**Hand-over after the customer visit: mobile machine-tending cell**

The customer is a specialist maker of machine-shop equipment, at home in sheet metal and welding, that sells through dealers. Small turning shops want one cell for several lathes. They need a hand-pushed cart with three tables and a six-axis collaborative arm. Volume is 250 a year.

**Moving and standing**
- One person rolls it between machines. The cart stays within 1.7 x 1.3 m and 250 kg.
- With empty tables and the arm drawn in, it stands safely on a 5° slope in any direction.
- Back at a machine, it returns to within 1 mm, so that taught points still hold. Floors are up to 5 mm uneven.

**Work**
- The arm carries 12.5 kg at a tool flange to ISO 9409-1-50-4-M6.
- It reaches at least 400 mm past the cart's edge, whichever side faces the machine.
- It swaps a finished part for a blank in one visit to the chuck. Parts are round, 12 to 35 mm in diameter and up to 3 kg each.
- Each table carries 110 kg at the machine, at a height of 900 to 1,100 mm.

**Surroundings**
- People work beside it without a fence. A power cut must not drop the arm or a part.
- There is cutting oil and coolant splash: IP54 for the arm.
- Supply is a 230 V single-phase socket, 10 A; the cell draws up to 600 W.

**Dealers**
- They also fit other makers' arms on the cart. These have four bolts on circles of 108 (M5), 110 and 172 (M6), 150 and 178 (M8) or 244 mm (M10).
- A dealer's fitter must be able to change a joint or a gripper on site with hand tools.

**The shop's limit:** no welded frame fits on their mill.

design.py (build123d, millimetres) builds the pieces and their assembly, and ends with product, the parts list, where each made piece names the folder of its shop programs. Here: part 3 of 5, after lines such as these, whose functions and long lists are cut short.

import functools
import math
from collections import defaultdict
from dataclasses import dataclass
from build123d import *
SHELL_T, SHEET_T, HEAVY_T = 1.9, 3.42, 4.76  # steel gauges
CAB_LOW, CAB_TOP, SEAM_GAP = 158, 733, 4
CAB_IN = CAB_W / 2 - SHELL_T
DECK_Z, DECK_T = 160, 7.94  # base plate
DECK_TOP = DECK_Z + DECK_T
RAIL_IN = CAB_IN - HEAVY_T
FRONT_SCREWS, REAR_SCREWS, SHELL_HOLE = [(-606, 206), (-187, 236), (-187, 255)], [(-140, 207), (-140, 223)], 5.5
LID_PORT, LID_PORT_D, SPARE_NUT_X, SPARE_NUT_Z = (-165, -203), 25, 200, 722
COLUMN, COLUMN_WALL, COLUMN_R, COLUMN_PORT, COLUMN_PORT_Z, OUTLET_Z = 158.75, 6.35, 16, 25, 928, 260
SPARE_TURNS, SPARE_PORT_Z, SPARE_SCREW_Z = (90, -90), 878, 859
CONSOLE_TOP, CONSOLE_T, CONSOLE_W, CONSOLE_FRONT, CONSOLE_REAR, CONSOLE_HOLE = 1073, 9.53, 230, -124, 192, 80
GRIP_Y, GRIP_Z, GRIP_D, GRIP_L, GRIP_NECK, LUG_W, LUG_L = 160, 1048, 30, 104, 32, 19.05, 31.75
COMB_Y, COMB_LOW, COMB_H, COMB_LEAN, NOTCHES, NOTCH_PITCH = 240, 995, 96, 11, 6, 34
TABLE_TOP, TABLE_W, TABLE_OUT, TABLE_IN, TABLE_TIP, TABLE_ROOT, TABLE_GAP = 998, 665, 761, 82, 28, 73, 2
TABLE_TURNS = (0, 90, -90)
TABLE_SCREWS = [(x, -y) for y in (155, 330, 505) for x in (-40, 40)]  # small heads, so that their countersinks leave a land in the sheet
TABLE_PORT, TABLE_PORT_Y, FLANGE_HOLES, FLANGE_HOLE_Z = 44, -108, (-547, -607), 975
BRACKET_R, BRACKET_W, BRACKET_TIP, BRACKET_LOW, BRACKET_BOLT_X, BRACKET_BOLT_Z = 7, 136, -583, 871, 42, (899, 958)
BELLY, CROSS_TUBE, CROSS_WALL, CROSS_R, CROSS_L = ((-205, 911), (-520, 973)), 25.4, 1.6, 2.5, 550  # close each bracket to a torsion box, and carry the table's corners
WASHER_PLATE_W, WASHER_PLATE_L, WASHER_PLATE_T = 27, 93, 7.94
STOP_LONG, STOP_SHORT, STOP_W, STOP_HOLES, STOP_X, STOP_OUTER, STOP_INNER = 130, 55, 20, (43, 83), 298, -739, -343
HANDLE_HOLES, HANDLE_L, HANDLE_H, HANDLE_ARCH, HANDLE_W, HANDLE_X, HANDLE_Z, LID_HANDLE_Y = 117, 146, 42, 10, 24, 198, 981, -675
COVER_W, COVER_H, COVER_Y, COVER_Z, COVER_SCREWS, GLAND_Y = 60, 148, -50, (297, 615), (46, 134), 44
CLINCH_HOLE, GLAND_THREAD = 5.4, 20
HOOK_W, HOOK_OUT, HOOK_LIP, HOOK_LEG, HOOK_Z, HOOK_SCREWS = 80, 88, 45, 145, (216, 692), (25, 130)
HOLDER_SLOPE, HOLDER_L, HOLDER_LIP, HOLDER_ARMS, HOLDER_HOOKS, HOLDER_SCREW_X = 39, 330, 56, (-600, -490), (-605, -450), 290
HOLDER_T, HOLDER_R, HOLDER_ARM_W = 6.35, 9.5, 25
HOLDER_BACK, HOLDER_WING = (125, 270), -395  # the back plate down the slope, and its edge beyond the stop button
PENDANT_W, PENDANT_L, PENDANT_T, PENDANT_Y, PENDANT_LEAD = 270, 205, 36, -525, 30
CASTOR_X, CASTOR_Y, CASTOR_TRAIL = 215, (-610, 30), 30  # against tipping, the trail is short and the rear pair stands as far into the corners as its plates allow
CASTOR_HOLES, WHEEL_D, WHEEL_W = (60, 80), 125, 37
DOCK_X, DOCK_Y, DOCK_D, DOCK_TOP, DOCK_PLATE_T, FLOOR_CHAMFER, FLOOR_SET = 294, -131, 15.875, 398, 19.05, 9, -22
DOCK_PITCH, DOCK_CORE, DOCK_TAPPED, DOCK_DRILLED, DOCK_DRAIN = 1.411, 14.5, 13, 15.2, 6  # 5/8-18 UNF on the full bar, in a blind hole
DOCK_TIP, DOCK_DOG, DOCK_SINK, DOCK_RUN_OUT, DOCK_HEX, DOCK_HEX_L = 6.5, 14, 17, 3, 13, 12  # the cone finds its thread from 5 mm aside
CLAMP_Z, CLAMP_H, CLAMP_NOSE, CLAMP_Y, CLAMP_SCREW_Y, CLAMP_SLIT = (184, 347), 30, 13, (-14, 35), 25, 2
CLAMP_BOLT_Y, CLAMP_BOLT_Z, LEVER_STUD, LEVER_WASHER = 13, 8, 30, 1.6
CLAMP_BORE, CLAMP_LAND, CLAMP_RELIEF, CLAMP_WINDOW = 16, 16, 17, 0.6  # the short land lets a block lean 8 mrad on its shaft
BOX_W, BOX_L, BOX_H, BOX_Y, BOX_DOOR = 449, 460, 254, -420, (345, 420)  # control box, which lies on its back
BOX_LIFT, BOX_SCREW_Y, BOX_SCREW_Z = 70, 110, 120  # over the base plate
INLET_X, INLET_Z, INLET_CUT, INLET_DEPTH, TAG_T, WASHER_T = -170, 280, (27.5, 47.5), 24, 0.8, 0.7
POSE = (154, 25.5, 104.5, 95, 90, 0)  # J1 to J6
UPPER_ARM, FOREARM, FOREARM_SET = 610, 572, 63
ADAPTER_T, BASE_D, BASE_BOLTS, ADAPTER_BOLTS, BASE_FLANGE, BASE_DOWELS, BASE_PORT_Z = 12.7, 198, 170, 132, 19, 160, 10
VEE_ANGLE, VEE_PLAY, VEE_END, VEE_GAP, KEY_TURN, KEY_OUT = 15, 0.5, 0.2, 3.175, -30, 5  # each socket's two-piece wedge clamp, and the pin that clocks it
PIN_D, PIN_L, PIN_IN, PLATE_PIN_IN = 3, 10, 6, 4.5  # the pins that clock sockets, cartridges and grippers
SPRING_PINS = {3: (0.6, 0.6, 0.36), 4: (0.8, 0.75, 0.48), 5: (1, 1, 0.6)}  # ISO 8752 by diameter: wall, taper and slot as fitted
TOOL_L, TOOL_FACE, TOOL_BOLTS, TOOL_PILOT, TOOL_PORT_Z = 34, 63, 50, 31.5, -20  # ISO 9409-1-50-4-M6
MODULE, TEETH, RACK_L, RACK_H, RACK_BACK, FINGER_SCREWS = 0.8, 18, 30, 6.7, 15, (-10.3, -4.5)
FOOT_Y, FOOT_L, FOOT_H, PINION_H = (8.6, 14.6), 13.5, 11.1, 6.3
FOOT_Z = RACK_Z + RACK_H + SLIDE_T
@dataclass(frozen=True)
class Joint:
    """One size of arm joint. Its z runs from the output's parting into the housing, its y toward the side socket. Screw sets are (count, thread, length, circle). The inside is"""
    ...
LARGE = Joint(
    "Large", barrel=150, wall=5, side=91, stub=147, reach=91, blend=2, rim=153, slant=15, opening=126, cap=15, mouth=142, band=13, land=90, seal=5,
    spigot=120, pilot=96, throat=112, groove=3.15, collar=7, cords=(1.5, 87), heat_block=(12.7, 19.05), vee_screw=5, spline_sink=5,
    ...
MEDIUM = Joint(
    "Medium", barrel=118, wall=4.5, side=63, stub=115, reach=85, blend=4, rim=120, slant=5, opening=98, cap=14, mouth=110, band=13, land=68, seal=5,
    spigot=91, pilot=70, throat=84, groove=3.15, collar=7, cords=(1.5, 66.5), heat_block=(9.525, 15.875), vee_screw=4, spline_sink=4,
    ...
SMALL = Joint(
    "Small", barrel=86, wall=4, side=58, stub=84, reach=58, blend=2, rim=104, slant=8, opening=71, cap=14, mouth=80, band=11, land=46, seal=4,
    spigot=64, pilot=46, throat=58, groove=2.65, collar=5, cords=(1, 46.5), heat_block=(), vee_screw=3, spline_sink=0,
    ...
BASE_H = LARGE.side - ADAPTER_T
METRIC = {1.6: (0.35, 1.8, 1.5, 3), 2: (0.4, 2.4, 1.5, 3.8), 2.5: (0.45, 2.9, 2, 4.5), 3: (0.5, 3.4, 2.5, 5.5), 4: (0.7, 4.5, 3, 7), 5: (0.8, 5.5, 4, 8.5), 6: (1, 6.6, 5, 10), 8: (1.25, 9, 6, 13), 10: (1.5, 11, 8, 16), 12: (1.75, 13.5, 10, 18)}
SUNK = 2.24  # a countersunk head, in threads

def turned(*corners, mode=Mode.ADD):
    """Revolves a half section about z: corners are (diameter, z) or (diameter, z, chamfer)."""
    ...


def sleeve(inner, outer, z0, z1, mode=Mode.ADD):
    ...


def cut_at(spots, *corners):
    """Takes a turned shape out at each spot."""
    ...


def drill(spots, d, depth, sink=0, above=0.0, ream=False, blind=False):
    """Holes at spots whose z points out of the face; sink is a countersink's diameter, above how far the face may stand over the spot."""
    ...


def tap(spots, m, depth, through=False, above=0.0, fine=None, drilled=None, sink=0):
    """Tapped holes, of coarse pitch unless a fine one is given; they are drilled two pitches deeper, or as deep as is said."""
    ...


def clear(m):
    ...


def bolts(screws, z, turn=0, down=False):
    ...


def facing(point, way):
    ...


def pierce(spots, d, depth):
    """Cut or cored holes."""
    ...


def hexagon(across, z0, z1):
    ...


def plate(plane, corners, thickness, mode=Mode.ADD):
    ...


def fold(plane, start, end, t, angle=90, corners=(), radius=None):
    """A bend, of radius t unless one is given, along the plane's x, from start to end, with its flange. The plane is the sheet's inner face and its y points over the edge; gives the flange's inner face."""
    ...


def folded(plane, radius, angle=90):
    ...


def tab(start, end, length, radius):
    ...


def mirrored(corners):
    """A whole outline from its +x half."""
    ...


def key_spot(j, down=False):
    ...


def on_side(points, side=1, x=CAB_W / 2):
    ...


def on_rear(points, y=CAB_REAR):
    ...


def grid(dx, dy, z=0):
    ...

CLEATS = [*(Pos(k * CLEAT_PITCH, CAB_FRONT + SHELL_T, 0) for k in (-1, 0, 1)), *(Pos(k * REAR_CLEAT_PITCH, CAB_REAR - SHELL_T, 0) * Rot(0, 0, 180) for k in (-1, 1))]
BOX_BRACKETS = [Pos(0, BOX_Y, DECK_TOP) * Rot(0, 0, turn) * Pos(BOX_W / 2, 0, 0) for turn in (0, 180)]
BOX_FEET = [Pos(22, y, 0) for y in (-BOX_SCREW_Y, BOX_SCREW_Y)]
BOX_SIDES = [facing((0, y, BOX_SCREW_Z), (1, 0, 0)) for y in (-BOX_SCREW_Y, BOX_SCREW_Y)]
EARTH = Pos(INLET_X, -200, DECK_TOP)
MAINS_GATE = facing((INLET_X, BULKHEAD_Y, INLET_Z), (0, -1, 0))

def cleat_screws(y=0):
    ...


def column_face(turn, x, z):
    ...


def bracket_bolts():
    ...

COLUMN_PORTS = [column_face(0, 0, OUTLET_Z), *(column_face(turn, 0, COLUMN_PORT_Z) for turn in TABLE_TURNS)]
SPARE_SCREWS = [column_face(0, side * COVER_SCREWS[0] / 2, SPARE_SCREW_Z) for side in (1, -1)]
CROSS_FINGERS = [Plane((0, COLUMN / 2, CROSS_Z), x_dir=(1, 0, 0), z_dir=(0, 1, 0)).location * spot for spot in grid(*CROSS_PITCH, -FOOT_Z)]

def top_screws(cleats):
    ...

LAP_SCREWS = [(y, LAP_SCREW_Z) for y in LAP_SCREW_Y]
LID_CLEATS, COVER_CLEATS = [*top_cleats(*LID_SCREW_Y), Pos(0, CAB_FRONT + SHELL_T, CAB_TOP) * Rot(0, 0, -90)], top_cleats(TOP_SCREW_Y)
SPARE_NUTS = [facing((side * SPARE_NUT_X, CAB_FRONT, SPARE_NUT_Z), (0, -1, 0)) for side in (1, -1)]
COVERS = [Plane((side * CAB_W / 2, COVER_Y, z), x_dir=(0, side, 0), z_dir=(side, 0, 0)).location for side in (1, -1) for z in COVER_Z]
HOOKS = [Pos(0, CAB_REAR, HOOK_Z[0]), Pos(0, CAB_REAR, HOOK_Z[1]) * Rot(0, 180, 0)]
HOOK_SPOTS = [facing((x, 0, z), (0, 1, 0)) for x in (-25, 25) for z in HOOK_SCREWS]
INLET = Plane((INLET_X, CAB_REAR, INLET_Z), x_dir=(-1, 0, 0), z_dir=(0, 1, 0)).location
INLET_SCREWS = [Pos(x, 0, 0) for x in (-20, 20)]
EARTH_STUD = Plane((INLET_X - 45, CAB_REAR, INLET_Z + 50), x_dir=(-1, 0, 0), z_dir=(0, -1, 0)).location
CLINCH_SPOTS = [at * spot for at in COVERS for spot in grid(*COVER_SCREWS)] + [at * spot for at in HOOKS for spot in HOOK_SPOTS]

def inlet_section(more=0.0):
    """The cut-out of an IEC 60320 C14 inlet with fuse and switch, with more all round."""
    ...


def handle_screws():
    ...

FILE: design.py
def make_cover_plate(vents=False, gland=False):
    with BuildPart() as cover:
        with BuildSketch():
            RectangleRounded(COVER_W, COVER_H, 7)
            with Locations(*grid(*COVER_SCREWS)):
                Circle(clear(4) / 2, mode=Mode.SUBTRACT)
            if vents:
                with GridLocations(0, 11, 1, 8):
                    SlotOverall(40, 4, rotation=45, mode=Mode.SUBTRACT)
            if gland:
                with Locations((0, GLAND_Y)):
                    Circle((GLAND_THREAD + 0.2) / 2, mode=Mode.SUBTRACT)  # for a split cable gland M20 x 1.5; the pendant's plug passes
        extrude(amount=SHELL_T)
    return cover.part


def make_cable_hook():
    t, half = SHEET_T, HOOK_W / 2
    with BuildPart() as hook:
        leg = Plane((0, t, 2 * t), x_dir=(1, 0, 0), z_dir=(0, 1, 0))
        plate(leg, tab(-half, half, -HOOK_LEG, 6), -t)
        arm = fold(leg, -half, half, t, corners=mirrored([(half, 0), (half, HOOK_OUT - 4 * t)]))
        fold(Plane(arm.location * Pos(0, HOOK_OUT - 4 * t, -t) * Rot(0, 180, 0)), -half, half, t, corners=tab(-half, half, HOOK_LIP - t, 12))
        pierce([Pos(0, t, 0) * spot for spot in HOOK_SPOTS], clear(4), t)
    return hook.part


def make_controller_bracket():
    """Holds the control box clear of the air inlet, with its door under the lid"""
    t, half, window = SHEET_T, BOX_SCREW_Y + 20, BOX_SCREW_Y - 15
    with BuildPart() as bracket:
        foot = Plane((2 * t, 0, t), x_dir=(0, 1, 0), z_dir=(0, 0, 1))
        plate(foot, tab(-half, half, 2 * t - 34, 5), -t)
        leg = fold(foot, -half, half, t, corners=tab(-half, half, BOX_SCREW_Z + 8, 5))
        plate(leg, mirrored([(window, 15, 10), (window, BOX_SCREW_Z - 22, 10)]), -t, Mode.SUBTRACT)
        pierce([Pos(0, 0, t) * spot for spot in BOX_FEET] + [Pos(t, 0, 0) * spot for spot in BOX_SIDES], clear(6), t)
    return bracket.part


# ---------------------------------------------------------------- tables
def table_handles():
    return [Plane((x, -TABLE_OUT, HANDLE_Z), x_dir=(1, 0, 0), z_dir=(0, -1, 0)).location for x in (-HANDLE_X, HANDLE_X)]


def make_table():
    t, inset = SHEET_T, 2 * SHEET_T
    half, out, skew = TABLE_W / 2 - inset, TABLE_OUT - inset, (TABLE_GAP / 2 + inset) * math.sqrt(2)
    corners = [(-half, -out), (half, -out), (half, -half - skew), (TABLE_IN - skew, -TABLE_IN), (skew - TABLE_IN, -TABLE_IN), (-half, -half - skew)]
    tip, root = TABLE_TIP - inset, TABLE_ROOT - inset
    # Each edge's flange: its first corner, its depth at both ends, and how far it reaches past them.
    flanges = [(0, tip, tip, t - 0.3, t - 0.3), (1, tip, root, t - 0.3, 1), (2, root, root, 1, -18), (4, root, root, -18, 1), (5, root, tip, 1, t - 0.3)]
    with BuildPart() as table:
        plate(Plane.XY.offset(TABLE_TOP), corners, -t)
        for k, deep0, deep1, past0, past1 in flanges:
            a, b = Vector(*corners[k], TABLE_TOP - t), Vector(*corners[(k + 1) % 6], TABLE_TOP - t)
            x0, x1 = -past0, (b - a).length + past1
            fold(Plane(a, x_dir=b - a, z_dir=(0, 0, -1)), max(x0, 0.5), min(x1, (b - a).length - 0.5), t, corners=[(x0, 0), (x1, 0), (x1, deep1, 2), (x0, deep0, 2)])
        with BuildSketch(Plane.XY.offset(TABLE_TOP)):
            with Locations((0, TABLE_PORT_Y)):
                Circle(TABLE_PORT / 2)
            with Locations(*[(x, y) for x in (-310, 0, 310) for y in (-345, -538, -732)], *[(side * HOLDER_SCREW_X, y) for side in (1, -1) for y in HOLDER_ARMS]):
                Circle(clear(6) / 2)
            with Locations(*[(side * (STOP_X - at), STOP_OUTER + STOP_W / 2) for side in (1, -1) for at in STOP_HOLES]):
                SlotOverall(36, 7)
            with Locations(*[(side * (STOP_X - STOP_W / 2), STOP_INNER - at) for side in (1, -1) for at in STOP_HOLES]):
                SlotOverall(36, 7, rotation=90)
        extrude(amount=-t, mode=Mode.SUBTRACT)
        drill([Pos(x, y, TABLE_TOP) for x, y in TABLE_SCREWS], clear(4), t, sink=SUNK * 4 + 0.1)
        drill([spot for side in (1, -1) for spot in on_side([(y, FLANGE_HOLE_Z) for y in FLANGE_HOLES], side, TABLE_W / 2)], clear(5), t)
        drill([at * spot for at in table_handles() for spot in handle_screws()], clear(6), t)
    return table.part


def make_table_bracket():
    t, r, top = HEAVY_T, BRACKET_R, TABLE_TOP - SHEET_T
    half, root, under = BRACKET_W / 2 - t - r, -COLUMN / 2 - t - r, top - t - r
    with BuildPart() as bracket:
        plate(Plane.XY.offset(top), mirrored([(half, BRACKET_TIP), (half, root)]), -t)
        for side in (1, -1):
            web = fold(Plane((side * half, 0, top - t), x_dir=(0, side, 0), z_dir=(0, 0, -1)), *sorted((side * BRACKET_TIP, side * root)), t, radius=r)
            with BuildSketch(web):
                with BuildLine():
                    heel, toe = (side * -128, under - BRACKET_LOW), (side * BRACKET_TIP, 17)
                    Polyline(toe, (side * BRACKET_TIP, 0), (side * root, 0), (side * root, under - BRACKET_LOW), heel)
                    ThreePointArc(heel, (side * -350, 45), toe)
                make_face()
            extrude(amount=t, dir=-web.z_dir)
            z0, z1 = sorted((side * BRACKET_LOW, side * (under - 7)))
            fold(Plane((side * (half + r), root, 0), x_dir=(0, 0, side), z_dir=(-side, 0, 0)), z0, z1, t, corners=tab(z0, z1, half - 16, 8), radius=r)
        pierce([column_face(0, *spot) * Pos(0, 0, t) for spot in bracket_bolts()], clear(10), t)
        pierce([Pos(0, TABLE_PORT_Y, top)], TABLE_PORT, t)
        tap([Pos(x, y, top) for x, y in TABLE_SCREWS], 4, t, through=True)
    return bracket.part


BELLY_RUN = Vector(0, *BELLY[1]) - Vector(0, *BELLY[0])
BELLY_PLANE = Plane(Vector(0, *BELLY[0]), x_dir=(-1, 0, 0), z_dir=Vector(-1, 0, 0).cross(BELLY_RUN))


def make_belly_plate():
    """Welded between a bracket's webs. The root stays open for spanner and cables"""
    half = BRACKET_W / 2 - HEAVY_T
    with BuildPart() as belly:
        plate(Plane.XY, mirrored([(half, 0), (half, round(BELLY_RUN.length))]), SHELL_T)
    return belly.part


def make_cross_tube():
    """Welded across a bracket's tip, flush with its top"""
    with BuildPart() as tube:
        with BuildSketch(Plane.YZ):
            RectangleRounded(CROSS_TUBE, CROSS_TUBE, CROSS_R)
            RectangleRounded(CROSS_TUBE - 2 * CROSS_WALL, CROSS_TUBE - 2 * CROSS_WALL, CROSS_R - CROSS_WALL, mode=Mode.SUBTRACT)
        extrude(amount=CROSS_L / 2, both=True)
    return tube.part


def make_washer_plate():
    """Under two bolt heads; it holds a bracket's foot flat on the column right up to the bend"""
    with BuildPart() as washer:
        with BuildSketch():
            RectangleRounded(WASHER_PLATE_W, WASHER_PLATE_L, 4)
            with GridLocations(0, BRACKET_BOLT_Z[1] - BRACKET_BOLT_Z[0], 1, 2):
                Circle(clear(10) / 2, mode=Mode.SUBTRACT)
        extrude(amount=WASHER_PLATE_T)
    return washer.part


def make_corner_stop():
    with BuildPart() as stop:
        plate(Plane.XY.offset(-HEAVY_T / 2), [(0, 0, 3), (STOP_LONG, 0, 5), (STOP_LONG, STOP_W, 5), (STOP_W, STOP_W, 2), (STOP_W, STOP_SHORT, 5), (0, STOP_SHORT, 5)], HEAVY_T)
        pierce([Pos(at, STOP_W / 2, HEAVY_T / 2) for at in STOP_HOLES], clear(6), HEAVY_T)
    return stop.part


COMB_HALF = CONSOLE_W / 2 + 0.5
COMB = Plane(Pos(0, COMB_Y - SHEET_T, COMB_LOW) * Rot(90 + COMB_LEAN, 0, 0))


def make_handle_bracket():
    """The notched plate behind the console, which also takes hoses."""
    t, half, back = SHEET_T, COMB_HALF - SHEET_T, COMB
    pivot = back.to_local_coords(Vector(0, GRIP_Y, GRIP_Z))
    with BuildPart() as bracket:
        plate(back, mirrored([(half, 0), (half, COMB_H)]), -t)
        with BuildSketch(back):
            with Locations((0, COMB_H)), GridLocations(NOTCH_PITCH, 0, NOTCHES, 1):
                SlotOverall(44, 15, rotation=90)
        extrude(amount=-t, mode=Mode.SUBTRACT)
        for side in (1, -1):
            edge = Plane(back.location * Pos(side * half, 0, 0) * Rot(0, 0, -90 * side))
            u, v = -side * pivot.Y, pivot.Z - t
            fold(edge, *sorted((0, -side * COMB_H)), t, corners=[(0, 0), (0, 14, 5), (u + side * 15, v + 18, 14), (u - side * 18, v + 18, 14), (-side * COMB_H, 14, 5), (-side * COMB_H, 0)])
            pierce(on_side([(GRIP_Y, GRIP_Z)], side, COMB_HALF + t), clear(10), t)
    return bracket.part


HOLDER_EDGE = Plane((TABLE_W / 2 - 2, 0, TABLE_TOP), x_dir=(0, 1, 0), z_dir=(0, 0, -1))
HOLDER_END = HOLDER_L - HOLDER_T - HOLDER_R
HOLDER_FACE = Plane(folded(HOLDER_EDGE, HOLDER_R, HOLDER_SLOPE).location * Pos(0, HOLDER_END, -HOLDER_T) * Rot(0, 180, 0))
HOLDER_SCREWS = [Pos(HOLDER_SCREW_X, y, TABLE_TOP + HOLDER_T) for y in HOLDER_ARMS]


def make_pendant_holder():
    t, r, w, end = HOLDER_T, HOLDER_R, HOLDER_ARM_W / 2, HOLDER_END
    (a0, a1), (h0, h1), (high, low) = HOLDER_ARMS, HOLDER_HOOKS, HOLDER_BACK
    with BuildPart() as holder:
        for y in HOLDER_ARMS:
            plate(HOLDER_EDGE, tab(y - w, y + w, HOLDER_SCREW_X - HOLDER_EDGE.origin.X - w, 5), -t)
            slope = fold(HOLDER_EDGE, y - w, y + w, t, HOLDER_SLOPE, radius=r)
        plate(slope, [(a0 - w, 0), (a0 + w, 0), (a0 + w, 150, 10), (a1 - w, 150, 10), (a1 - w, 0), (a1 + w, 0), (a1 + w, high, 10), (HOLDER_WING, high, 16), (HOLDER_WING, low, 16),
                      (h1 + w, low, 10), (h1 + w, end), (h1 - w, end), (h1 - w, low, 10), (h0 + w, low, 10), (h0 + w, end), (h0 - w, end), (h0 - w, 220), (a0 - w, 150)], -t)
        for y in HOLDER_HOOKS:
            fold(HOLDER_FACE, -y - w, -y + w, t, corners=tab(-y - w, -y + w, HOLDER_LIP - r, 6), radius=r)
        pierce(HOLDER_SCREWS, clear(6), t)
    return holder.part


# ---------------------------------------------------------------- docks
CLAMP_BACK, OIL_HOLE = CAB_IN - DOCK_X, facing((CLAMP_NOSE, 0, 0), (1, 0, 0))  # a small screw shuts the oil hole
DOCK_THREAD = (DOCK_PLATE_T - DOCK_TAPPED + 1.5 * DOCK_PITCH, DOCK_PLATE_T + DOCK_RUN_OUT)


def dock_profile():
    """The shaft's corners from its tip to its thread. The tip has the drill's cone, on which it seats."""
    seat = lambda d: (d, DOCK_PLATE_T - DOCK_DRILLED - 0.3 * (DOCK_CORE - d))
    return [seat(DOCK_TIP), seat(DOCK_DOG), (DOCK_DOG, DOCK_THREAD[0]), (DOCK_D, DOCK_THREAD[0] + (DOCK_D - DOCK_DOG) / 2)]


def make_dock_shaft():
    """Its hexagon takes a 13 mm socket from above. It has no neck and no collar: it is screwed home on its tip, and the two clamps then grip it at whatever height the floor gives."""
    with BuildPart() as shaft:
        turned((0, dock_profile()[0][1]), *dock_profile(), (DOCK_D, DOCK_TOP, 1.4), (0, DOCK_TOP))
        with BuildSketch(Plane.XY.offset(DOCK_TOP)):
            Circle(DOCK_D)
            RegularPolygon(DOCK_HEX / 2, 6, major_radius=False, mode=Mode.SUBTRACT)
        extrude(amount=-DOCK_HEX_L, mode=Mode.SUBTRACT)
    return shaft.part


def clamp_outline():
    return [(CLAMP_BACK, CLAMP_Y[0]), (CLAMP_NOSE, CLAMP_Y[0], 4), (CLAMP_NOSE, CLAMP_Y[1], 2), (CLAMP_BACK, CLAMP_Y[1])]


def make_dock_clamp():
    half, slit = CLAMP_H / 2, CLAMP_SLIT / 2
    with BuildPart() as clamp:
        plate(Plane.XY.offset(-half), clamp_outline(), CLAMP_H)
        drill([Pos(0, 0, half)], CLAMP_BORE, CLAMP_H, ream=True)
        drill([Pos(0, 0, half), Pos(0, 0, -half) * Rot(180, 0, 0)], CLAMP_RELIEF, half - CLAMP_LAND / 2 - 0.3, blind=True)
        drill([facing((CLAMP_NOSE, CLAMP_SCREW_Y, 0), (1, 0, 0))], clear(8), CLAMP_NOSE)
        tap([OIL_HOLE], 4, CLAMP_NOSE - CLAMP_BORE / 2 + 0.3, through=True)
        tap([facing((CLAMP_BACK, CLAMP_SCREW_Y, 0), (-1, 0, 0))], 8, -CLAMP_BACK - slit, through=True)
        tap([facing((CLAMP_BACK, CLAMP_BOLT_Y, z), (-1, 0, 0)) for z in (-CLAMP_BOLT_Z, CLAMP_BOLT_Z)], 6, 13)
        Box(CLAMP_SLIT, CLAMP_Y[1] + 1, CLAMP_H + 2, align=(Align.CENTER, Align.MIN, Align.CENTER), mode=Mode.SUBTRACT)
    return clamp.part


ANCHORS = [Pos(46, FLOOR_SET + y, DOCK_PLATE_T) for y in (-56, 56)]


def make_floor_plate():
    with BuildPart() as floor:
        plate(Plane((0, FLOOR_SET, 0)), [(-20, -38, 24), (22, -88, 24), (77, -88, 26), (77, 88, 26), (22, 88, 24), (-20, 38, 24)], DOCK_PLATE_T)
        chamfer(floor.edges().group_by(Axis.Z)[-1], FLOOR_CHAMFER)
        drill([Pos(0, 0, DOCK_PLATE_T)], DOCK_DRAIN, DOCK_PLATE_T)
        tap([Pos(0, 0, DOCK_PLATE_T)], DOCK_D, DOCK_TAPPED, fine=DOCK_PITCH, drilled=DOCK_DRILLED, sink=DOCK_SINK)
        drill(ANCHORS, clear(10), DOCK_PLATE_T, sink=SUNK * 10 + 0.1)
    return floor.part


# ---------------------------------------------------------------- bought cart parts
def make_castor_plate():
    with BuildPart() as top:
        plate(Plane.XY.offset(DECK_Z), mirrored([(42.5, -50, 12), (42.5, 50, 12)]), -3)
        turned((0, 140), (30, 140), (30, 143.9), (16, 143.9), (16, 150), (68, 150, 2), (68, DECK_Z - 3), (0, DECK_Z - 3))
        pierce(grid(*CASTOR_HOLES, DECK_Z), clear(8), 3)
    return top.part


def make_castor_fork():
    axle, leg = (CASTOR_TRAIL, WHEEL_D / 2), WHEEL_W / 2 + 3
    side = [(-34, 144), (-31, 126, 20), (axle[0] - 13, axle[1] - 13, 10), (axle[0] + 13, axle[1] - 13, 10), (axle[0] + 13, 118, 30), (67, 134, 4), (67, 144)]
    with BuildPart() as fork:
        turned((16.1, 144), (72, 144), (72, 149.9, 2), (16.1, 149.9))
        plate(Plane.XY.offset(141), [(24, -leg), (67, -leg), (67, leg), (24, leg)], 3)
        for y in (leg + 3, -leg):
            plate(Plane.XZ.offset(-y), side, 3)
        with Locations(Pos(axle[0], 0, axle[1]) * Rot(90, 0, 0)):
            add(turned((0, -leg - 8), (17, -leg - 8, 1.5), (17, -leg), (12, -leg), (12, leg), (17, leg), (17, leg + 8, 1.5), (0, leg + 8), mode=Mode.PRIVATE))
        plate(Plane.XZ.offset(-19), [(39, 143), (65, 143), (65, 137), (83, 133, 8), (99, 135), (99, 139), (84, 139, 8), (65, 150, 6), (47, 150, 4)], 38)  # brake pedal
    return fork.part


TYRE_KEY = [(106, -5), (111, -5), (111, 5), (106, 5)]  # the rim's rib, which the tyre is cast round

def make_wheel_centre():
    w, hub = WHEEL_W / 2, WHEEL_W / 2 + 2.9
    with BuildPart() as wheel:
        turned((12.1, -hub), (34, -hub, 2), (40, -4, 3), (92, -4, 3), (98, -w), (106, -w), *TYRE_KEY, (106, w), (98, w), (92, 4, 3), (40, 4, 3), (34, hub, 2), (12.1, hub))
        with PolarLocations(33, 5):
            Box(32, 5, WHEEL_W - 10)
    return wheel.part


def make_wheel_tyre():
    with BuildPart() as tyre:
        turned((106, -WHEEL_W / 2), *TYRE_KEY, (106, WHEEL_W / 2), (WHEEL_D, WHEEL_W / 2), (WHEEL_D, -WHEEL_W / 2))
        fillet(tyre.edges().filter_by(GeomType.CIRCLE).group_by(SortBy.RADIUS)[-1], 6)
    return tyre.part


def make_bridge_handle():
    half, gap, post = HANDLE_L / 2, HANDLE_HOLES / 2 - 12, HANDLE_H - HANDLE_ARCH
    with BuildPart() as handle:
        with BuildSketch(Plane.XZ.offset(-HANDLE_W / 2)) as side:
            with BuildLine():
                ThreePointArc((half - 2, post), (0, HANDLE_H), (2 - half, post))
                ThreePointArc((gap, post - 6), (0, HANDLE_H - 11), (-gap, post - 6))
                for k in (1, -1):
                    Polyline((k * (half - 2), post), (k * half, 0), (k * gap, 0), (k * gap, post - 6))
            make_face()
            fillet([v for v in side.vertices() if v.Y > 1], 6)
        extrude(amount=HANDLE_W)
        fillet([e for e in handle.edges() if abs(abs(e.center().Y) - HANDLE_W / 2) < 0.01 and e.center().Z > 0.1], 4)
        cut_at(handle_screws(), (0, 0), (6, 0), (6, 12), (0, 12))
    return handle.part


def make_push_grip():
    with BuildPart() as grip:
        turned((0, -20), (10, -20, 0.8), (10, 0), (24, 0), (GRIP_D - 2, GRIP_NECK), (GRIP_D, GRIP_NECK, 0.5), (GRIP_D, GRIP_L - 4, 2), (GRIP_D - 8, GRIP_L - 4), (GRIP_D - 8, GRIP_L, 1.5), (0, GRIP_L))
    return grip.part


def make_clamp_lever():
    with BuildPart() as lever:
        turned((0, -LEVER_STUD), (8, -LEVER_STUD, 0.6), (8, 0), (13, 0, 0.5), (13, 6), (18.5, 6), (16.3, 26, 1.5), (0, 26))
        plate(Plane.XZ.offset(-5.5), [(0, 13), (22, 19, 20), (63, 31, 3), (63, 39, 3), (24, 27, 20), (0, 23)], 11)
        with Locations((57, 0, 33)):
            Sphere(7)
    return lever.part


BOX_PORTS = {"arm": (0, OUTLET_Z), "mains": (-80, INLET_Z), "pendant": (80, 440)}
BOX_PLUGS = (26, 26, 18)
BOX_REAR = BOX_Y + BOX_L / 2


def make_control_box():
    """Its door looks up, and opens upright under the table when the lid is off"""
    low = DECK_TOP + BOX_LIFT
    with BuildPart() as box:
        plate(Plane.XY.offset(low), mirrored([(BOX_W / 2, BOX_REAR - BOX_L, 8), (BOX_W / 2, BOX_REAR, 8)]), BOX_H)
        with BuildSketch(Plane.XY.offset(low + BOX_H)), Locations((0, BOX_Y)):
            RectangleRounded(*BOX_DOOR, 6)
        extrude(amount=4)
        with Locations(*[(0, BOX_REAR - BOX_L, low + z) for z in range(64, 200, 16)]):
            Box(150, 8, 7, mode=Mode.SUBTRACT)
        for spot, plug in zip(on_rear(BOX_PORTS.values(), BOX_REAR), BOX_PLUGS):
            add(spot * turned((0, 0), (plug, 0), (plug, 22), (14, 34), (0, 34), mode=Mode.PRIVATE))
        cut_at([at * spot for at in BOX_BRACKETS for spot in BOX_SIDES], (0, 0), (6, 0), (6, -12), (0, -12))
    return box.part


def make_mains_inlet():
    """Socket, fuse drawer and rocker in one frame"""
    with BuildPart() as inlet:
        with BuildSketch():
            RectangleRounded(31, 51.5, 2)
            SlotOverall(50, 10)
        extrude(amount=3)
        extrude(inlet_section(-0.2), -INLET_DEPTH)
        plate(Plane.XY.offset(3), mirrored([(12, -22, 1), (12, -11), (7, -6)]), -17, Mode.SUBTRACT)
        plate(Plane.XY.offset(3), mirrored([(9, 8, 1), (9, 21, 1)]), 3)
        cut_at(INLET_SCREWS, (0, 3), (SUNK * 3, 3), (clear(3), 3 - (SUNK * 3 - clear(3)) / 2), (clear(3), 0), (0, 0))
    return inlet.part


INLET_LEADS = [(7, 0, 0), (3, 0, -6), (3, 8, -6)]  # diameter and place: mains, the frame's earth, the shell's earth


def make_inlet_boot():
    """Covers the inlet's live tabs; drawn free, it grips the inlet's body by 0.7 a side"""
    with BuildPart() as boot:
        extrude(Pos(0, 0, -5) * inlet_section(1.5), -45)
        extrude(Pos(0, 0, -5) * inlet_section(-0.9), -42, mode=Mode.SUBTRACT)
        for d, x, y in INLET_LEADS:
            pierce([Pos(x, y, -47)], d + 0.2, 3)
    return boot.part


def make_toothed_washer():
    with BuildPart() as washer:
        sleeve(6.4, 11, 0, WASHER_T)
        with PolarLocations(5.5, 8):
            Box(2.4, 1.6, 4 * WASHER_T, mode=Mode.SUBTRACT)
    return washer.part


def make_earth_tag():
    with BuildPart() as tag:
        sleeve(6.4, 12, 0, TAG_T)
        plate(Plane.XY, mirrored([(2, 5), (2, 14)]), TAG_T)
        plate(Plane.XY, mirrored([(2, 9), (2, 14)]), 4.5)
    return tag.part


PENDANT = HOLDER_FACE.location * Pos(-PENDANT_Y, HOLDER_R - PENDANT_L / 2, 0) * Rot(0, 0, 180)
STOP_BUTTON = Pos(PENDANT_W / 2 - 30, PENDANT_L / 2 - 24, PENDANT_T)


def make_pendant():
    with BuildPart() as pendant:
        plate(Plane.XY, mirrored([(PENDANT_W / 2, -PENDANT_L / 2, 22), (PENDANT_W / 2, PENDANT_L / 2, 22)]), PENDANT_T)
        fillet(pendant.edges().group_by(Axis.Z)[-1] + pendant.edges().group_by(Axis.Z)[0], 10)
        plate(Plane.XY.offset(PENDANT_T), mirrored([(120, -88, 4), (120, 55, 4)]), -2, Mode.SUBTRACT)  # touch screen
        cut_at([STOP_BUTTON], (0, 0), (22.3, 0), (22.3, -25), (0, -25))
        add(facing((-PENDANT_W / 2, PENDANT_LEAD, PENDANT_T / 2), (-1, 0, 0)) * turned((0, 0), (18, 0), (12, 22), (0, 22), mode=Mode.PRIVATE))
    return pendant.part


def make_stop_button():
    with BuildPart() as button:
        turned((0, -24), (22.2, -24), (22.2, 0), (28, 0), (28, 6), (18, 6), (18, 11), (32, 11, 1), (32, 21, 4), (0, 23))
    return button.part


# ---------------------------------------------------------------- fasteners
def make_screw(kind, m, length):
    _, _, key, head = METRIC[m]
    shank = [(0, -length), (m, -length, 0.1 * m)]
    with BuildPart() as screw:
        if kind == "ISO4017":
            turned(*shank, (m, 0), (0, 0))
            hexagon(head, 0, 0.65 * m)
            return screw.part
        if kind == "ISO4762":
            top, deep = m, 0.55 * m
            turned(*shank, (m, 0), (head, 0), (head, m, 0.08 * m), (0, m))
        elif kind == "ISO7380":
            top, deep, key = 0.55 * m, 0.35 * m, {3: 2, 4: 2.5, 5: 3, 6: 4}[m]
            head = {3: 5.7, 4: 7.6, 5: 9.5, 6: 10.5}[m]
            turned(*shank, (m, 0), (head, 0), (head, 0.1 * m), (0.8 * head, 0.38 * m), (0.5 * head, top), (0, top))
        else:
            top, deep, key = 0, 0.4 * m, {2: 1.3, 3: 2, 4: 2.5, 5: 3, 8: 5}[m]
            turned(*shank, (m, (1 - SUNK) * m / 2), (SUNK * m, 0), (0, 0))
        with BuildSketch(Plane.XY.offset(top)):
            RegularPolygon(key / 2, 6, major_radius=False)
        extrude(amount=-deep, mode=Mode.SUBTRACT)
    return screw.part


def make_set_screw(m, length, tip):
    """With a flat point, or with a small tip a cone point."""
    with BuildPart() as screw:
        turned((0, -length), (m, -length, (m - tip) / 2), (m, 0), (0, 0))
        with BuildSketch():
            RegularPolygon({1.6: 0.7, 5: 2.5}[m] / 2, 6, major_radius=False)
        extrude(amount=-0.39 * length, mode=Mode.SUBTRACT)
    return screw.part


def make_nut(m, across, height, flange=0):
    with BuildPart() as nut:
        hexagon(across, 0, height)
        if flange:
            turned((0, 0), (flange, 0), (flange, 1.1), (across - 0.2, 2), (0, 2))
        sleeve(0, m, 0, height, mode=Mode.SUBTRACT)
    return nut.part


def make_clinch_nut():
    with BuildPart() as nut:
        turned((4, -0.9), (CLINCH_HOLE, -0.9), (CLINCH_HOLE, 0), (7.9, 0), (7.9, 2), (4, 2))
    return nut.part


def make_earth_stud():
    with BuildPart() as stud:
        turned((0, 0), (6, 0), (6, 12, 0.6), (0, 12))
    return stud.part


def make_lever_washer():
    with BuildPart() as washer:
        sleeve(8.4, 16, 0, LEVER_WASHER)
    return washer.part


def make_dowel(d, length):
    with BuildPart() as dowel:
        turned((0, 0), (d + 0.012, 0, 0.5), (d + 0.012, length, 0.5), (0, length))
    return dowel.part


def make_spring_pin(d, length):
    """Drawn as it sits in its hole, from its top end down, with its slot toward -y."""
    wall, taper, slot = SPRING_PINS[d]
    with BuildPart() as pin:
        with Locations((0, 0, -length / 2)):
            Cylinder(d / 2, length)
            chamfer(pin.edges().filter_by(GeomType.CIRCLE), taper, 0.5 * wall)
            Cylinder(d / 2 - wall, length, mode=Mode.SUBTRACT)
        with Locations((0, -d / 2, -length / 2)):
            Box(slot, d, length, mode=Mode.SUBTRACT)
    return pin.part


# ---------------------------------------------------------------- where each copy stands, and what it moves with
PLACES, BODIES, STANDARD, DOWELS = defaultdict(list), defaultdict(list, cart=[]), {}, {}
JOINS, JOINTS, COUPLES, DRIVES, STOPS, BENDS, HANDS = [], [], [], [], [], [], []
SCREW_NAMES = {"ISO4762": "Cap screw", "ISO7380": "Button screw", "ISO10642": "Countersunk screw", "ISO4017": "Hex bolt", "ISO4026": "Set screw"}
HERE, UP, DOWN, FRONT, BACK = Location(), (0, 0, 1), (0, 0, -1), (0, -1, 0), (0, 1, 0)


def point(frame, *at):
    return [round(v, 4) for v in (frame * Pos(*at)).position]


def way(frame, towards=UP):
    return [round(v, 7) for v in (frame * Pos(*towards)).position - frame.position]


def put(name, body, *places):
    """Adds copies of a piece to a body, and gives their names."""
    copies = [f"{name}-{len(PLACES[name]) + k + 1}" for k in range(len(places))]
    PLACES[name] += places
    BODIES[body] += copies
    return copies


def step(copies, frame=HERE, towards=UP, travel=150):
    return {"put": copies, "from": way(frame, towards), "travel": travel}


def group(name, steps, frame=HERE, towards=UP, travel=200):
    """Steps that are done aside, and the step that brings their work in."""
    return [{"group": name, "steps": [{"put": steps[0]["put"]}, *steps[1:]]}, step([f"@{name}"], frame, towards, travel)]


def screwed(kind, m, length, body, frame, spots, deep=0):
    """Screws at spots in a frame, and their steps: one for each direction."""
    name, ways = f"{SCREW_NAMES[kind]} M{m}x{length}", defaultdict(list)
    STANDARD[name] = f"{kind} M{m}x{length}"
    for spot in spots:
        ways[tuple(way(frame * spot))] += put(name, body, frame * spot)
    return [{"put": copies, "from": list(towards), "travel": length + deep + 2} for towards, copies in ways.items()]


def screw_circle(screws, body, frame, z, turn=0, down=False):
    return screwed("ISO4762", screws[1], screws[2], body, frame, bolts(screws, z, turn, down))


def join(how, first, *others):
    JOINS.extend([first[0], copy, how] for other in others for copy in other)


def pinned(d, length, body, holder, frame, spots, proud=0, kind="Dowel"):
    """Pins that are pressed into their holder until they stand so far out of their spots, and their steps."""
    name, steps, origin = f"{kind} {d}x{length}", [], proud
    if kind == "Dowel":
        DOWELS[name], origin = f"ISO2338 {d}x{length}", proud - length
    for spot in spots:
        steps.append(step(pin := put(name, body, frame * spot * Pos(0, 0, origin)), frame * spot, travel=length + 2))
        join("press", holder, pin)
    return steps


def formed(copies, how):
    return {"put": copies, "in_place": how}


def hinge(name, on, moves, frame, towards=UP, **more):
    JOINTS.append({"name": name, "type": "hinge", "on": on, "moves": moves, "at": point(frame, 0, 0, 0), "axis": way(frame, towards), **more})


def lifted(spots, by):
    return [spot * Pos(0, 0, by) for spot in spots]


def frame_steps():
    """The weldment, MIG fillet welded, and the grommets that follow its coat."""
    deck, column, bulkhead, console, comb = (put(name, "cart", HERE) for name in ("Base plate", "Column", "Bulkhead", "Console", "Handle bracket"))
    strips = put("Bolt strip", "cart", *[Rot(0, 0, turn) * Pos(side * BRACKET_BOLT_X, COLUMN_WALL - COLUMN / 2, 0) for turn in TABLE_TURNS for side in (1, -1)])
    rails = put("Side rail", "cart", Pos(CAB_IN, 0, 0), Pos(-RAIL_IN, 0, 0))
    beams = put("Cross beam", "cart", *[Pos(side * (RAIL_IN + COLUMN / 2) / 2, 0, 0) for side in (1, -1)])
    cleats = put("Shell cleat", "cart", *CLEATS)
    lugs = put("Grip lug", "cart", *[Pos(0, GRIP_Y, GRIP_Z) * Rot(0, 0, turn) * Pos(COMB_HALF, 0, 0) for turn in (0, 180)])
    join("weld", deck, column, bulkhead, rails, beams, cleats)
    join("weld", column, strips, bulkhead, beams, console)
    join("weld", bulkhead, rails, beams)
    join("weld", console, lugs)
    join("weld", comb, lugs)
    JOINS.extend([rail, beam, "weld"] for rail, beam in zip(rails, beams))
    steps = [{"put": deck}, step(column), step(strips, travel=200), step(bulkhead, towards=FRONT), step(rails), step(beams, towards=BACK), step(cleats, towards=DOWN, travel=50),
             step(console), step(lugs, towards=DOWN, travel=50), step(comb, towards=BACK)]
    for port in (*COLUMN_PORTS, MAINS_GATE):
        steps.append(step(grommet := put("Grommet", "cart", port), port, travel=20))
        join("press", bulkhead if port is MAINS_GATE else column, grommet)
    return steps


def castor_steps(k, at):
    swivel, wheel, axle = f"castor {k}", f"wheel {k}", at * Pos(CASTOR_TRAIL, 0, WHEEL_D / 2) * Rot(90, 0, 0)
    parts = put("Castor plate", "cart", at) + put("Castor fork", swivel, at) + put("Castor wheel", wheel, axle) + put("Castor tyre", wheel, axle)
    hinge(swivel, "cart", swivel, at * Pos(0, 0, 147))
    hinge(wheel, swivel, wheel, axle)
    return [step(parts, towards=DOWN, travel=40), *screwed("ISO4017", 8, 12, "cart", at, [spot * Rot(180, 0, 0) for spot in grid(*CASTOR_HOLES, DECK_Z - 3)])]


def dock_steps(name, side):
    """The blocks find their places on the shaft before their screws are tightened. Each lever's clamp holds about 5 kN, against a worst lift of 1.3."""
    at, clamps, tightened, loosened = Pos(side * DOCK_X, DOCK_Y, 0) * Rot(0, 0, 90 - 90 * side), [], [], {}
    for level, z in zip(("lower", "upper"), CLAMP_Z):
        lever, block = f"{name} {level} lever", at * Pos(0, 0, z) * Rot(90 - 90 * side, 0, 0)
        seat = at * Plane((CLAMP_NOSE + LEVER_WASHER, side * CLAMP_SCREW_Y, z), x_dir=UP, z_dir=(1, 0, 0)).location
        clamps += put("Dock clamp", "cart", block)
        washer, handle = put("Lever washer", "cart", seat * Pos(0, 0, -LEVER_WASHER)), put("Clamp lever", lever, seat)
        inside = [facing((CLAMP_BACK - HEAVY_T, CLAMP_BOLT_Y, dz), (-1, 0, 0)) for dz in (-CLAMP_BOLT_Z, CLAMP_BOLT_Z)]
        tightened += [*screwed("ISO4762", 6, 16, "cart", block, inside), *screwed("ISO7380", 4, 4, "cart", block, [OIL_HOLE]), step(washer, seat, travel=10), step(handle, seat, travel=LEVER_STUD + 5)]
        hinge(lever, "cart", lever, seat, type="screw", pitch=METRIC[8][0], range=[0, 4320], holds_by=handle + washer, comes_out=True)
        loosened[lever] = 90
    shaft = put("Docking shaft", f"{name} dock", at)
    hinge(f"{name} dock", "cart", f"{name} dock", at, type="screw", pitch=DOCK_PITCH, range=[0, 4680], after=loosened, holds_by=clamps[:1] + shaft, comes_out=True)
    return [step(clamps, at, (1, 0, 0), 30), step(put("Floor plate", "cart", at), at, (1, 0, 0), 100), step(shaft, travel=380), *tightened]


def earth_steps(at):
    return [step(put("Toothed washer", "cart", at), at, travel=15), step(put("Earth tag", "cart", at * Pos(0, 0, WASHER_T)), at, travel=15)]


def clinch_steps(shell, spots):
    nuts = defaultdict(list)
    for spot in spots:
        nuts[tuple(way(spot, DOWN))] += put("Clinch nut", "cart", spot * BEHIND_SHELL)
    join("press", shell, *nuts.values())
    return [step(side, towards=inward, travel=10) for inward, side in nuts.items()]


def rear_shell_steps():
    """The rear shell is fitted out on the bench, with the mains inlet and its earth stud."""
    rear, ties, cleats = put("Rear shell", "cart", HERE), put("Shell tie", "cart", Pos(CAB_IN, 0, 0), Pos(-RAIL_IN, 0, 0)), put("Top cleat", "cart", *COVER_CLEATS)
    stud, inlet, boot = put("Earth stud", "cart", EARTH_STUD), put("Mains inlet", "cart", INLET), put("Inlet boot", "cart", INLET)
    join("weld", rear, ties, cleats)
    join("press", rear, stud)
    join("press", inlet, boot)
    return [step(rear), step(ties, towards=FRONT), step(cleats, travel=30), *clinch_steps(rear, CLINCH_SPOTS), step(stud, towards=BACK, travel=20),
            step(inlet, INLET, travel=40), *screwed("ISO10642", 3, 8, "cart", INLET, lifted(INLET_SCREWS, 3)), step(put("Nut M3", "cart", *[INLET * spot * BEHIND_SHELL for spot in INLET_SCREWS]), towards=FRONT, travel=10),
            *earth_steps(SHELL_EARTH), step(put("Flange nut M6", "cart", SHELL_EARTH * Pos(0, 0, WASHER_T + TAG_T)), towards=FRONT, travel=15), step(boot, towards=FRONT, travel=30)]


def front_shell_steps():
    front, cleats = put("Front shell", "cart", HERE), put("Top cleat", "cart", *LID_CLEATS)
    join("weld", front, cleats)
    return [step(front), step(cleats, travel=30), *clinch_steps(front, SPARE_NUTS), *screwed("ISO7380", 4, 6, "cart", HERE, SPARE_NUTS)]


def cabinet_steps():
    steps = earth_steps(EARTH) + screwed("ISO7380", 6, 8, "cart", EARTH, [Pos(0, 0, WASHER_T + TAG_T)]) + group("rear shell", rear_shell_steps(), towards=BACK, travel=330)
    steps += screwed("ISO7380", 4, 6, "cart", HERE, [*on_side(REAR_SCREWS), *on_side(REAR_SCREWS, -1), *(at * spot for at in CLEATS[3:] for spot in cleat_screws(-SHELL_T))])
    steps += dock_steps("right", 1) + dock_steps("left", -1)
    for name, at in zip(("Cover plate", "Gland plate", "Cover plate", "Vent plate"), COVERS):
        cover = [step(put(name, "cart", at), at, travel=20)]
        if name == "Gland plate":
            cover = group("gland plate", [*cover, step(put("Pendant gland", "cart", GLAND), GLAND, travel=15), step(put("Gland nut", "cart", at * Pos(0, GLAND_Y, SHELL_T)), at, travel=15)], at, travel=40)
        steps += cover + screwed("ISO7380", 4, 6, "cart", at, grid(*COVER_SCREWS, SHELL_T))
    for at in HOOKS:
        steps += [step(put("Cable hook", "cart", at), towards=BACK, travel=20), *screwed("ISO7380", 4, 8, "cart", at, lifted(HOOK_SPOTS, SHEET_T))]
    for at in BOX_BRACKETS:
        steps += [step(put("Controller bracket", "cart", at), travel=120), *screwed("ISO7380", 6, 10, "cart", at, lifted(BOX_FEET, SHEET_T))]
    steps += [step(put("Control box", "cart", HERE), travel=600), *screwed("ISO7380", 6, 10, "cart", HERE, [at * spot for at in BOX_BRACKETS for spot in lifted(BOX_SIDES, SHEET_T)])]
    cover, seal = put("Top cover", "cart", HERE), put("Column seal", "cart", Pos(0, 0, CAB_TOP + SHELL_T))
    join("glue", cover, seal)
    steps += [{"put": cover, "path": [[0, 0, 25], [0, -260, 0]]}, *screwed("ISO7380", 4, 6, "cart", HERE, top_screws(COVER_CLEATS)), formed(seal, "opened")]
    steps += group("front shell", front_shell_steps(), towards=FRONT, travel=560)
    steps += screwed("ISO7380", 4, 6, "cart", HERE, [*on_side(FRONT_SCREWS + LAP_SCREWS), *on_side(FRONT_SCREWS + LAP_SCREWS, -1), *(at * spot for at in CLEATS[:3] for spot in cleat_screws(-SHELL_T))])
    lid, blind = put("Lid", "cart", HERE), put("Blind grommet", "cart", Pos(*LID_PORT, CAB_TOP + SHELL_T))
    join("press", lid, blind)
    steps += group("lid", [step(lid), step(blind, travel=10), *handle_steps(Pos(0, LID_HANDLE_Y, CAB_TOP + SHELL_T), SHELL_T)], travel=40)
    return steps + screwed("ISO7380", 4, 6, "cart", HERE, top_screws(LID_CLEATS))


def handle_steps(at, through):
    return [step(put("Bridge handle", "cart", at), at, travel=20), *screwed("ISO4762", 6, 12, "cart", at * Pos(0, 0, -through), [spot * Rot(180, 0, 0) for spot in handle_screws()])]


def table_steps(turn):
    at = Rot(0, 0, turn)
    steps = [step(put("Port cover", "cart", at), at, FRONT, 20), *screwed("ISO7380", 4, 8, "cart", at, lifted(SPARE_SCREWS, SHELL_T))] if turn in SPARE_TURNS else []
    number, bracket, belly = TABLE_TURNS.index(turn) + 1, put("Table bracket", "cart", at), put("Belly plate", "cart", at * BELLY_PLANE.location)
    cross = put("Cross tube", "cart", at * Pos(0, BRACKET_TIP - CROSS_TUBE / 2, TABLE_TOP - SHEET_T - CROSS_TUBE / 2))
    washers = put("Washer plate", "cart", *[at * Pos(side * BRACKET_BOLT_X, -COLUMN / 2 - HEAVY_T, sum(BRACKET_BOLT_Z) / 2) * Rot(90, 0, 0) for side in (1, -1)])
    join("weld", bracket, belly, cross)
    (screws,) = screwed("ISO4017", 10, 30, "cart", at, [column_face(0, *spot) * Pos(0, 0, HEAVY_T + WASHER_PLATE_T) for spot in bracket_bolts()])
    steps += [*group(f"bracket {number}", [step(bracket), step(belly, towards=DOWN), step(cross, at, FRONT, 30)], at, FRONT, 50), step(washers, towards=DOWN, travel=110),
              {"put": screws["put"], "path": [[35 * v for v in way(at, FRONT)], [0, 0, -110]]}]
    table, mid = [step(top := put("Table", "cart", at))], TABLE_TOP + HEAVY_T / 2
    outer, inner = Pos(-STOP_X, STOP_OUTER, mid), Pos(-STOP_X, STOP_INNER, mid) * Rot(0, 0, -90)
    over = Rot(0, 180, 0)
    flipped = lambda stop: Pos(0, 0, mid) * over * Pos(0, 0, -mid) * stop
    for stop in (outer, flipped(inner)) if turn > 0 else (flipped(outer), inner):
        spots = [Pos(*point(stop, x, STOP_W / 2, 0)) for x in STOP_HOLES]
        table += [step(put("Corner stop", "cart", at * stop), travel=20), *screwed("ISO7380", 6, 16, "cart", at, lifted(spots, HEAVY_T / 2))]
        table.append(step(put("Flange nut M6", "cart", *[at * spot * over for spot in lifted(spots, -HEAVY_T / 2 - SHEET_T)]), towards=DOWN, travel=15))
    for handle in table_handles() if turn == 0 else ():
        table += handle_steps(handle, SHEET_T)
    steps += group(f"table {number}", table)
    steps[-1] = {"put": steps[-1]["put"], "path": [[0, 0, 40], [60 * v for v in way(at, FRONT)], [0, 0, 150]]}
    join("press", top, grommet := put("Table grommet", "cart", at * Pos(0, TABLE_PORT_Y, TABLE_TOP)))
    return [*steps, *screwed("ISO10642", 4, 8, "cart", at, [Pos(x, y, TABLE_TOP - 0.05) for x, y in TABLE_SCREWS]), step(grommet, travel=20)]


def fitting_steps():
    steps = [step(put("Push grip", "cart", at), at, travel=30) for side in (1, -1) for at in on_side([(GRIP_Y, GRIP_Z)], side, COMB_HALF + SHEET_T)]
    holder, pendant, button = put("Pendant holder", "cart", HERE), put("Teach pendant", "cart", PENDANT), put("Stop button", "cart", PENDANT * STOP_BUTTON)
    JOINS.append([pendant[0], holder[0], "rests"])
    steps += [step(holder, travel=30), *screwed("ISO7380", 6, 16, "cart", HERE, HOLDER_SCREWS),
              step(put("Flange nut M6", "cart", *[spot * Rot(180, 0, 0) for spot in lifted(HOLDER_SCREWS, -HOLDER_T - SHEET_T)]), towards=DOWN, travel=80)]
    for k, at in enumerate(CROSS_FINGERS, 1):
        finger, pad = put("Cross finger", "cart", at), put("Cross pad", "cart", at)
        join("glue", finger, pad)
        steps += group(f"cross finger {k}", [step(finger), step(pad, at, (-1, 0, 0), 10)], at, travel=50)
    steps += screwed("ISO4762", 3, 16, "cart", HERE, [at * Pos(x, sum(FOOT_Y) / 2, FOOT_Z + FOOT_H) for at in CROSS_FINGERS for x in FINGER_SCREWS])
    return [*steps, step(pendant + button, PENDANT, travel=80)]


GLAND = COVERS[1] * Pos(0, GLAND_Y, 0) * Rot(180, 0, 0)
SHELL_EARTH, BEHIND_SHELL = EARTH_STUD * Pos(0, 0, SHELL_T), Pos(0, 0, -SHELL_T) * Rot(180, 0, 0)

# The arm's chain. A joint's housing frame and its output frame share their z; each output sits in a socket.
ARM_BASE = Pos(0, 0, CONSOLE_TOP + ADAPTER_T)
OUT_1 = ARM_BASE * Pos(0, 0, BASE_H)
CASE_1 = OUT_1 * Rot(0, 0, POSE[0])
OUT_2 = CASE_1 * LARGE.socket
CASE_2 = OUT_2 * Rot(0, 0, 180 + POSE[1])
UPPER_ROOT = CASE_2 * LARGE.socket
UPPER_END = UPPER_ROOT * Pos(0, 0, UPPER_ARM - LARGE.reach - MEDIUM.reach) * Rot(0, 180, 0)
CASE_3 = UPPER_END * MEDIUM.socket.inverse()
OUT_3 = CASE_3 * Rot(0, 0, 180 + POSE[2])
FORE_END = OUT_3 * Pos(0, FOREARM - SMALL.reach, -FOREARM_SET) * Rot(90, 0, 0)
CASE_4 = FORE_END * SMALL.socket.inverse()
OUT_4 = CASE_4 * Rot(0, 0, 180 - POSE[3])
CASE_5 = OUT_4 * SMALL.socket.inverse()
OUT_5 = CASE_5 * Rot(0, 0, 180 - POSE[4])
CASE_6 = OUT_5 * SMALL.socket.inverse()
OUT_6 = CASE_6 * Rot(0, 0, POSE[5])
TOOL = OUT_6 * Pos(0, 0, -TOOL_L) * Rot(180, 0, 0)

LINKS = ["cart", "turret", "upper arm", "forearm", "wrist 1 link", "wrist 2 link", "tool"]


@dataclass(frozen=True)
class Axle:
    """One of the arm's six joints."""

    name: str
    size: Joint
    case: Location
    out: Location
    case_body: str
    out_body: str
    limits: tuple


def two_turns(straight):
    """A range of one turn each way from the angle at which the cores lie straight in the cable tube."""
    return straight - 360, straight + 360


# Ranges are the controller's, with no hard stops; its safety planes keep the arm off the tables and off itself.
AXES = [
    Axle("base", LARGE, CASE_1, OUT_1, LINKS[1], LINKS[0], two_turns(-POSE[0])),
    Axle("shoulder", LARGE, CASE_2, OUT_2, LINKS[2], LINKS[1], (-125 - POSE[1], 125 - POSE[1])),
    Axle("elbow", MEDIUM, CASE_3, OUT_3, LINKS[2], LINKS[3], (-160 - POSE[2], 160 - POSE[2])),
    Axle("wrist 1", SMALL, CASE_4, OUT_4, LINKS[3], LINKS[4], two_turns(POSE[3] - 270)),
    Axle("wrist 2", SMALL, CASE_5, OUT_5, LINKS[4], LINKS[5], two_turns(POSE[4] + 90)),
    Axle("wrist 3", SMALL, CASE_6, OUT_6, LINKS[5], LINKS[6], two_turns(-POSE[5] - 90)),
]
# Ratio; lasting and peak torque (the motor's, through the gear at 70 %, and no more than the gear's average and repeated peak); degrees a second.
RATINGS = {LARGE: (160, 281, 378, 120), MEDIUM: (160, 140, 200, 180), SMALL: (100, 29, 54, 180)}


def spigot_pin(j, body, holder, frame):
    return pinned(PIN_D, PIN_L, body, holder, frame, key_spot(j, down=True), KEY_OUT)
